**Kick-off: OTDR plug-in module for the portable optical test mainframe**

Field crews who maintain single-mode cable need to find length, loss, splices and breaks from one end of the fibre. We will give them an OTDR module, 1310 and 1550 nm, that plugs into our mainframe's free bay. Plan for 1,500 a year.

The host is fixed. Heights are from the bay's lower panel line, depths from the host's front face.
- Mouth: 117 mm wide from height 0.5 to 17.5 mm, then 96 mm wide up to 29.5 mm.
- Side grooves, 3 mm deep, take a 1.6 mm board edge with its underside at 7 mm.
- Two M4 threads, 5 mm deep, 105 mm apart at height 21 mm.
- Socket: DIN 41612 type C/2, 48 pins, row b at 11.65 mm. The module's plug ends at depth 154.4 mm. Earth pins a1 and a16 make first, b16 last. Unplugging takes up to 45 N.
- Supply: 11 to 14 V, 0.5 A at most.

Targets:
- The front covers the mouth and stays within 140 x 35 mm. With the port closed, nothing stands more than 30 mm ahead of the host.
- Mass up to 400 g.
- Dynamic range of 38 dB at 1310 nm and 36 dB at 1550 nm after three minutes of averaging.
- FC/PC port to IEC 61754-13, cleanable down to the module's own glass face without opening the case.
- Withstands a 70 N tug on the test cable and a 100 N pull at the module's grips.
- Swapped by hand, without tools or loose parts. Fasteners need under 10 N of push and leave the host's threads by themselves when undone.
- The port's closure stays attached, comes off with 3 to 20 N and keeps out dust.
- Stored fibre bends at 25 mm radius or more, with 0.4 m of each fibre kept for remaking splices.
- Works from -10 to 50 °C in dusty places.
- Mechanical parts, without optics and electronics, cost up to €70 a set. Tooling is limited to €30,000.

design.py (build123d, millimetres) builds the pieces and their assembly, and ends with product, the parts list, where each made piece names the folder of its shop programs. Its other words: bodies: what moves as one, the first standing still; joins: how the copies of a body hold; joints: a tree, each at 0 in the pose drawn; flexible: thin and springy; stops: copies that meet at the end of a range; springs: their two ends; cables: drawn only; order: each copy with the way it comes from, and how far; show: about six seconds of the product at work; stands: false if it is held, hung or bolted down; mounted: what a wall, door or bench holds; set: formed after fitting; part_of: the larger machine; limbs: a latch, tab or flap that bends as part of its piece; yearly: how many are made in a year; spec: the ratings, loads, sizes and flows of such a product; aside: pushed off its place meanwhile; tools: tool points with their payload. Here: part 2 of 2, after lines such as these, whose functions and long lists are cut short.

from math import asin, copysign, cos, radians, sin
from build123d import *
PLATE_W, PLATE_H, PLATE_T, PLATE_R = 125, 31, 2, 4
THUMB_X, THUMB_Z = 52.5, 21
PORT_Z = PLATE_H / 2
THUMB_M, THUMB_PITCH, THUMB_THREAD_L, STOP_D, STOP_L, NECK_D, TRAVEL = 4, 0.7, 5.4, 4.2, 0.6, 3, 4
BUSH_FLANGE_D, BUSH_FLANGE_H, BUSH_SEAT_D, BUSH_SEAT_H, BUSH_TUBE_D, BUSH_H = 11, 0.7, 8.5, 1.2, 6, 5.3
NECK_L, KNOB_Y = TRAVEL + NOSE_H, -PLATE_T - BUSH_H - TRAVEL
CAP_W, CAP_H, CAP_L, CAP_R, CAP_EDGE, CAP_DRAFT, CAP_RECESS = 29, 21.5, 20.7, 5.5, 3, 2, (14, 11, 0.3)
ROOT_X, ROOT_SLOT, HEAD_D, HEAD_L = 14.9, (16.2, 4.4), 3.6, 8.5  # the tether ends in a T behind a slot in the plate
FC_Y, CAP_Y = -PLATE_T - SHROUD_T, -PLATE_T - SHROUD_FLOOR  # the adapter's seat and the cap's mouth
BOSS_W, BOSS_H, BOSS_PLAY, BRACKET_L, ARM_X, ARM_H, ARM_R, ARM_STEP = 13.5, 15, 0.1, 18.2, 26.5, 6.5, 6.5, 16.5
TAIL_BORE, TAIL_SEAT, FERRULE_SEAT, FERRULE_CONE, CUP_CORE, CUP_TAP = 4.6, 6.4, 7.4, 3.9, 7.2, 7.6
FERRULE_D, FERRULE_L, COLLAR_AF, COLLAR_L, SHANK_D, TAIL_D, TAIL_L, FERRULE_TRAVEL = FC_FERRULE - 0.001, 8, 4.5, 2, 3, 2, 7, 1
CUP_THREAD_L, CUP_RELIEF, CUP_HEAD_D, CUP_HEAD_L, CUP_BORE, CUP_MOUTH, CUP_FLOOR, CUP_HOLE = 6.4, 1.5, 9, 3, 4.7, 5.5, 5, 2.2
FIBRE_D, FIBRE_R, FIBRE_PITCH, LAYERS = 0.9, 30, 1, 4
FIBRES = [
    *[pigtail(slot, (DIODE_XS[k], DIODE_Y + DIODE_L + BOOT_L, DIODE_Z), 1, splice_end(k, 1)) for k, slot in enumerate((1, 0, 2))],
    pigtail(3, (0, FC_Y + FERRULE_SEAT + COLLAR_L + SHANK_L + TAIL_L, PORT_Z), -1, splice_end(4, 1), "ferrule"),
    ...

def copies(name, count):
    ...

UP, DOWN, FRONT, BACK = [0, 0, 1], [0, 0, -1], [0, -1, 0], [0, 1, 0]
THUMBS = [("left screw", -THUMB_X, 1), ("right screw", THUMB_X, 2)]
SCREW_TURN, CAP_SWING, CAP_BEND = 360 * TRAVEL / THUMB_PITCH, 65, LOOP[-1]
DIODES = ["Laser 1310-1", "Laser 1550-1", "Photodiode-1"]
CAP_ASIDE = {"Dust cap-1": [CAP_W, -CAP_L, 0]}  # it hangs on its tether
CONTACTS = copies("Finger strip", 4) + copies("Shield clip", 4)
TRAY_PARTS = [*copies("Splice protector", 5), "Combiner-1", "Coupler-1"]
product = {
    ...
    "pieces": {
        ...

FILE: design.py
        "Laser 1310": {"bought": "pulsed laser diode 1310 nm, 150 mW peak at 0.6 A and 2.2 V, 0.01 W mean, coaxial with fibre tail", "material": "stainless steel 304", "finish": "stainless steel", "grams": 4},
        "Laser 1550": {"bought": "pulsed laser diode 1550 nm, 110 mW peak at 0.6 A and 2.2 V, 0.01 W mean, coaxial with fibre tail", "material": "stainless steel 304", "finish": "stainless steel", "grams": 4},
        "Photodiode": {"bought": "InGaAs avalanche photodiode, gain 20 at about 52 V, coaxial with fibre tail", "material": "stainless steel 304", "finish": "stainless steel", "grams": 4},

        "Combiner": {"bought": "fused fibre combiner 1310/1550 nm, 3 x 54", "material": "stainless steel 304", "finish": "stainless steel", "grams": 2},
        "Coupler": {"bought": "fused fibre coupler 50/50, 3 x 54", "material": "stainless steel 304", "finish": "stainless steel", "grams": 2},
        "Splice protector": {"bought": "fusion splice protector 2.4 x 40", "finish": "clear", "grams": 0.4},
    },
    "bodies": {"frame": ["Chassis-1"], "left screw": ["Thumbscrew-1"], "right screw": ["Thumbscrew-2"], "ferrule": ["Fibre ferrule-1"]},
    # Thread-locker goes on metal only: spring cup, spacers, and the cover's, connector's and clamps' screws. The tray's screws have a dry nylon patch
    # and take 0.1 Nm; the clamps' take 0.05 Nm. The panel screws are tightened last, with the module docked in a gauge bay
    "joins": [
        *[[copy, "Chassis-1", "press"] for copy in copies("Standoff", 6) + copies("Clinch nut", 2)],
        *[[copy, "Front plate-1", "stake"] for copy in copies("Screw bush", 2) + ["Shroud-1"]],
        ["Sleeve guide-1", "FC adapter-1", "press"],
        *[[copy, holder, "clamp"] for copy, holder in zip(DIODES, copies("Diode clamp", 3))],
        *[[copy, "Main board-1", "solder"] for copy in (*DIODES, "Host connector-1", *CONTACTS)],
        *[["Shield-1", copy, "clamp"] for copy in copies("Shield clip", 4)],
        *[[copy, "Fibre tray-1", "glue"] for copy in TRAY_PARTS],  # with silicone
    ],
    "joints": [
        # Free in its bush, a thumbscrew advances by its pitch once it is in the host's thread
        *[{"name": name, "type": "turn-slide", "on": "frame", "moves": name, "at": [x, 0, THUMB_Z], "axis": BACK, "range": [0, TRAVEL]} for name, x, k in THUMBS],
        # A plug pushes the ferrule back, and its collar slides in the bracket's pocket
        {"name": "ferrule", "type": "slide", "on": "frame", "moves": "ferrule", "at": [0, 0, PORT_Z], "axis": BACK, "range": [0, FERRULE_TRAVEL]},
    ],
    # The cap pulls off and hangs anywhere on its tether, whose end stays in the plate
    "limbs": [{"name": "cap", "of": "Dust cap-1", "box": [[-CAP_W, -CAP_H, -0.1], [CAP_W + 1, CAP_H, CAP_L + 1]],
               "at": [CAP_BEND[0], CAP_Y - CAP_BEND[1], PORT_Z], "axis": UP, "range": [0, CAP_SWING]}],
    "stops": [
        *[{"joint": f"{name}.slide", "at": at, "between": [f"Thumbscrew-{k}", f"Screw bush-{k}"]} for name, x, k in THUMBS for at in (0, TRAVEL)],
        {"joint": "cap", "at": 0, "between": ["cap", "Shroud-1"]},
        {"joint": "ferrule", "at": 0, "between": ["Fibre ferrule-1", "Port bracket-1"]},
        {"joint": "ferrule", "at": FERRULE_TRAVEL, "between": ["Fibre ferrule-1", "Spring cup-1"]},
    ],
    "springs": [
        *[{"copy": f"Screw spring-{k}", "from": ["frame", [x, -PLATE_T - BUSH_SEAT_H, THUMB_Z]], "to": [name, [x, KNOB_Y, THUMB_Z]]} for name, x, k in THUMBS],
        {"copy": "Ferrule spring-1", "from": ["frame", [0, FC_Y + BRACKET_L + CUP_HEAD_L - CUP_FLOOR, PORT_Z]], "to": ["ferrule", [0, FC_Y + FERRULE_SEAT + COLLAR_L, PORT_Z]]},
    ],
    "cables": [{"d": FIBRE_D, "finish": "yellow plastic", "through": fibre} for fibre in FIBRES],
    "order": [
        {"put": ["Chassis-1"]},
        {"put": copies("Standoff", 6), "from": DOWN, "travel": 10},
        {"put": copies("Clinch nut", 2), "from": FRONT, "travel": 5},
        *[{"group": f"diode {k + 1}", "steps": [{"put": [f"Diode clamp-{k + 1}"]}, {"put": [diode], "from": FRONT, "travel": 30}]} for k, diode in enumerate(DIODES)],
        {"group": "board", "steps": [
            {"put": ["Main board-1"]},
            {"put": CONTACTS, "from": UP, "travel": 10},
            {"put": ["Host connector-1"], "from": UP, "travel": 10},
            *[{"put": [f"@diode {k + 1}"], "from": UP, "travel": 10} for k in range(3)],
            {"put": copies("Clamp screw", 6), "from": DOWN, "travel": 14},
            {"put": ["Shield-1"], "from": UP, "travel": 14}]},
        {"put": ["@board"], "from": UP, "travel": 30},
        {"put": copies("Connector screw", 2), "from": UP, "travel": 20},
        {"put": copies("Spacer", 4), "from": UP, "travel": 20},
        {"group": "port", "steps": [
            {"put": ["Port bracket-1"]},
            {"put": ["Fibre ferrule-1"], "from": BACK, "travel": 26},
            {"put": ["Ferrule spring-1"], "from": BACK, "travel": 18},
            {"put": ["Spring cup-1"], "from": BACK, "travel": 18}]},
        {"put": ["@port"], "path": [[0, 5.2, 0], [0, 0, 25]]},
        *[{"group": name, "steps": [{"put": [f"Thumbscrew-{k}"]}, {"put": [f"Screw spring-{k}"], "from": BACK, "travel": 14},
                                    {"put": [f"Screw bush-{k}"], "from": BACK, "travel": 10}]} for name, x, k in THUMBS],
        {"group": "panel", "steps": [
            {"put": ["Front plate-1"]},
            *[{"put": [f"@{name}"], "from": FRONT, "travel": 8} for name, x, k in THUMBS],
            {"put": ["Dust cap-1"], "path": [[-ROOT_X, 0, 0], [0, -10, 0]]},
            {"put": ["Shroud-1"], "from": FRONT, "travel": 10, "aside": CAP_ASIDE}]},
        {"put": ["@panel"], "from": FRONT, "travel": 12},
        {"put": copies("Panel screw", 2), "from": FRONT, "travel": 14},
        {"group": "guide", "steps": [{"put": ["Split sleeve-1"]}, {"put": ["Sleeve guide-1"], "from": FRONT, "travel": 14}]},
        {"group": "adapter", "steps": [{"put": ["@guide"]}, {"put": ["FC adapter-1"], "from": FRONT, "travel": 10}]},
        {"put": ["@adapter"], "from": FRONT, "travel": 16, "aside": CAP_ASIDE},
        {"put": copies("Adapter screw", 4), "from": FRONT, "travel": 14, "aside": CAP_ASIDE},
        {"put": ["Fibre tray-1"], "from": UP, "travel": 15},
        {"put": copies("Tray washer", 4), "from": UP, "travel": 10},
        {"put": copies("Tray screw", 4), "from": UP, "travel": 14},
        {"put": TRAY_PARTS, "from": UP, "travel": 10},
        {"put": ["Cover-1"], "from": UP, "travel": 30},
        {"put": copies("Cover screw", 2), "from": BACK, "travel": 10},
    ],
    "show": [
        {"move": {"left screw.slide": TRAVEL, "left screw.turn": SCREW_TURN, "right screw.slide": TRAVEL, "right screw.turn": SCREW_TURN}, "seconds": 3},
        {"move": {"cap": CAP_SWING}, "seconds": 2},
        {"move": {"ferrule": FERRULE_TRAVEL / 2}, "seconds": 1},
    ],
    "spec": {
        "volts": 12, "watts": 3, "grams": 325,
        "loads": [{"on": "Host connector-1", "newtons": 45, "way": FRONT}, {"on": "FC adapter-1", "newtons": 70, "way": FRONT},
                  *[{"on": copy, "newtons": 50, "way": FRONT} for copy in copies("Thumbscrew", 2)]],
        "mates": [["FC adapter-1", "M8x0.75"], ["Thumbscrew-1", "M4"]],
        "swap": {"pull": FRONT, "grip": "Thumbscrew-1", "release": "left screw", "tools": False, "undo": copies("Thumbscrew", 2)},
    },
}
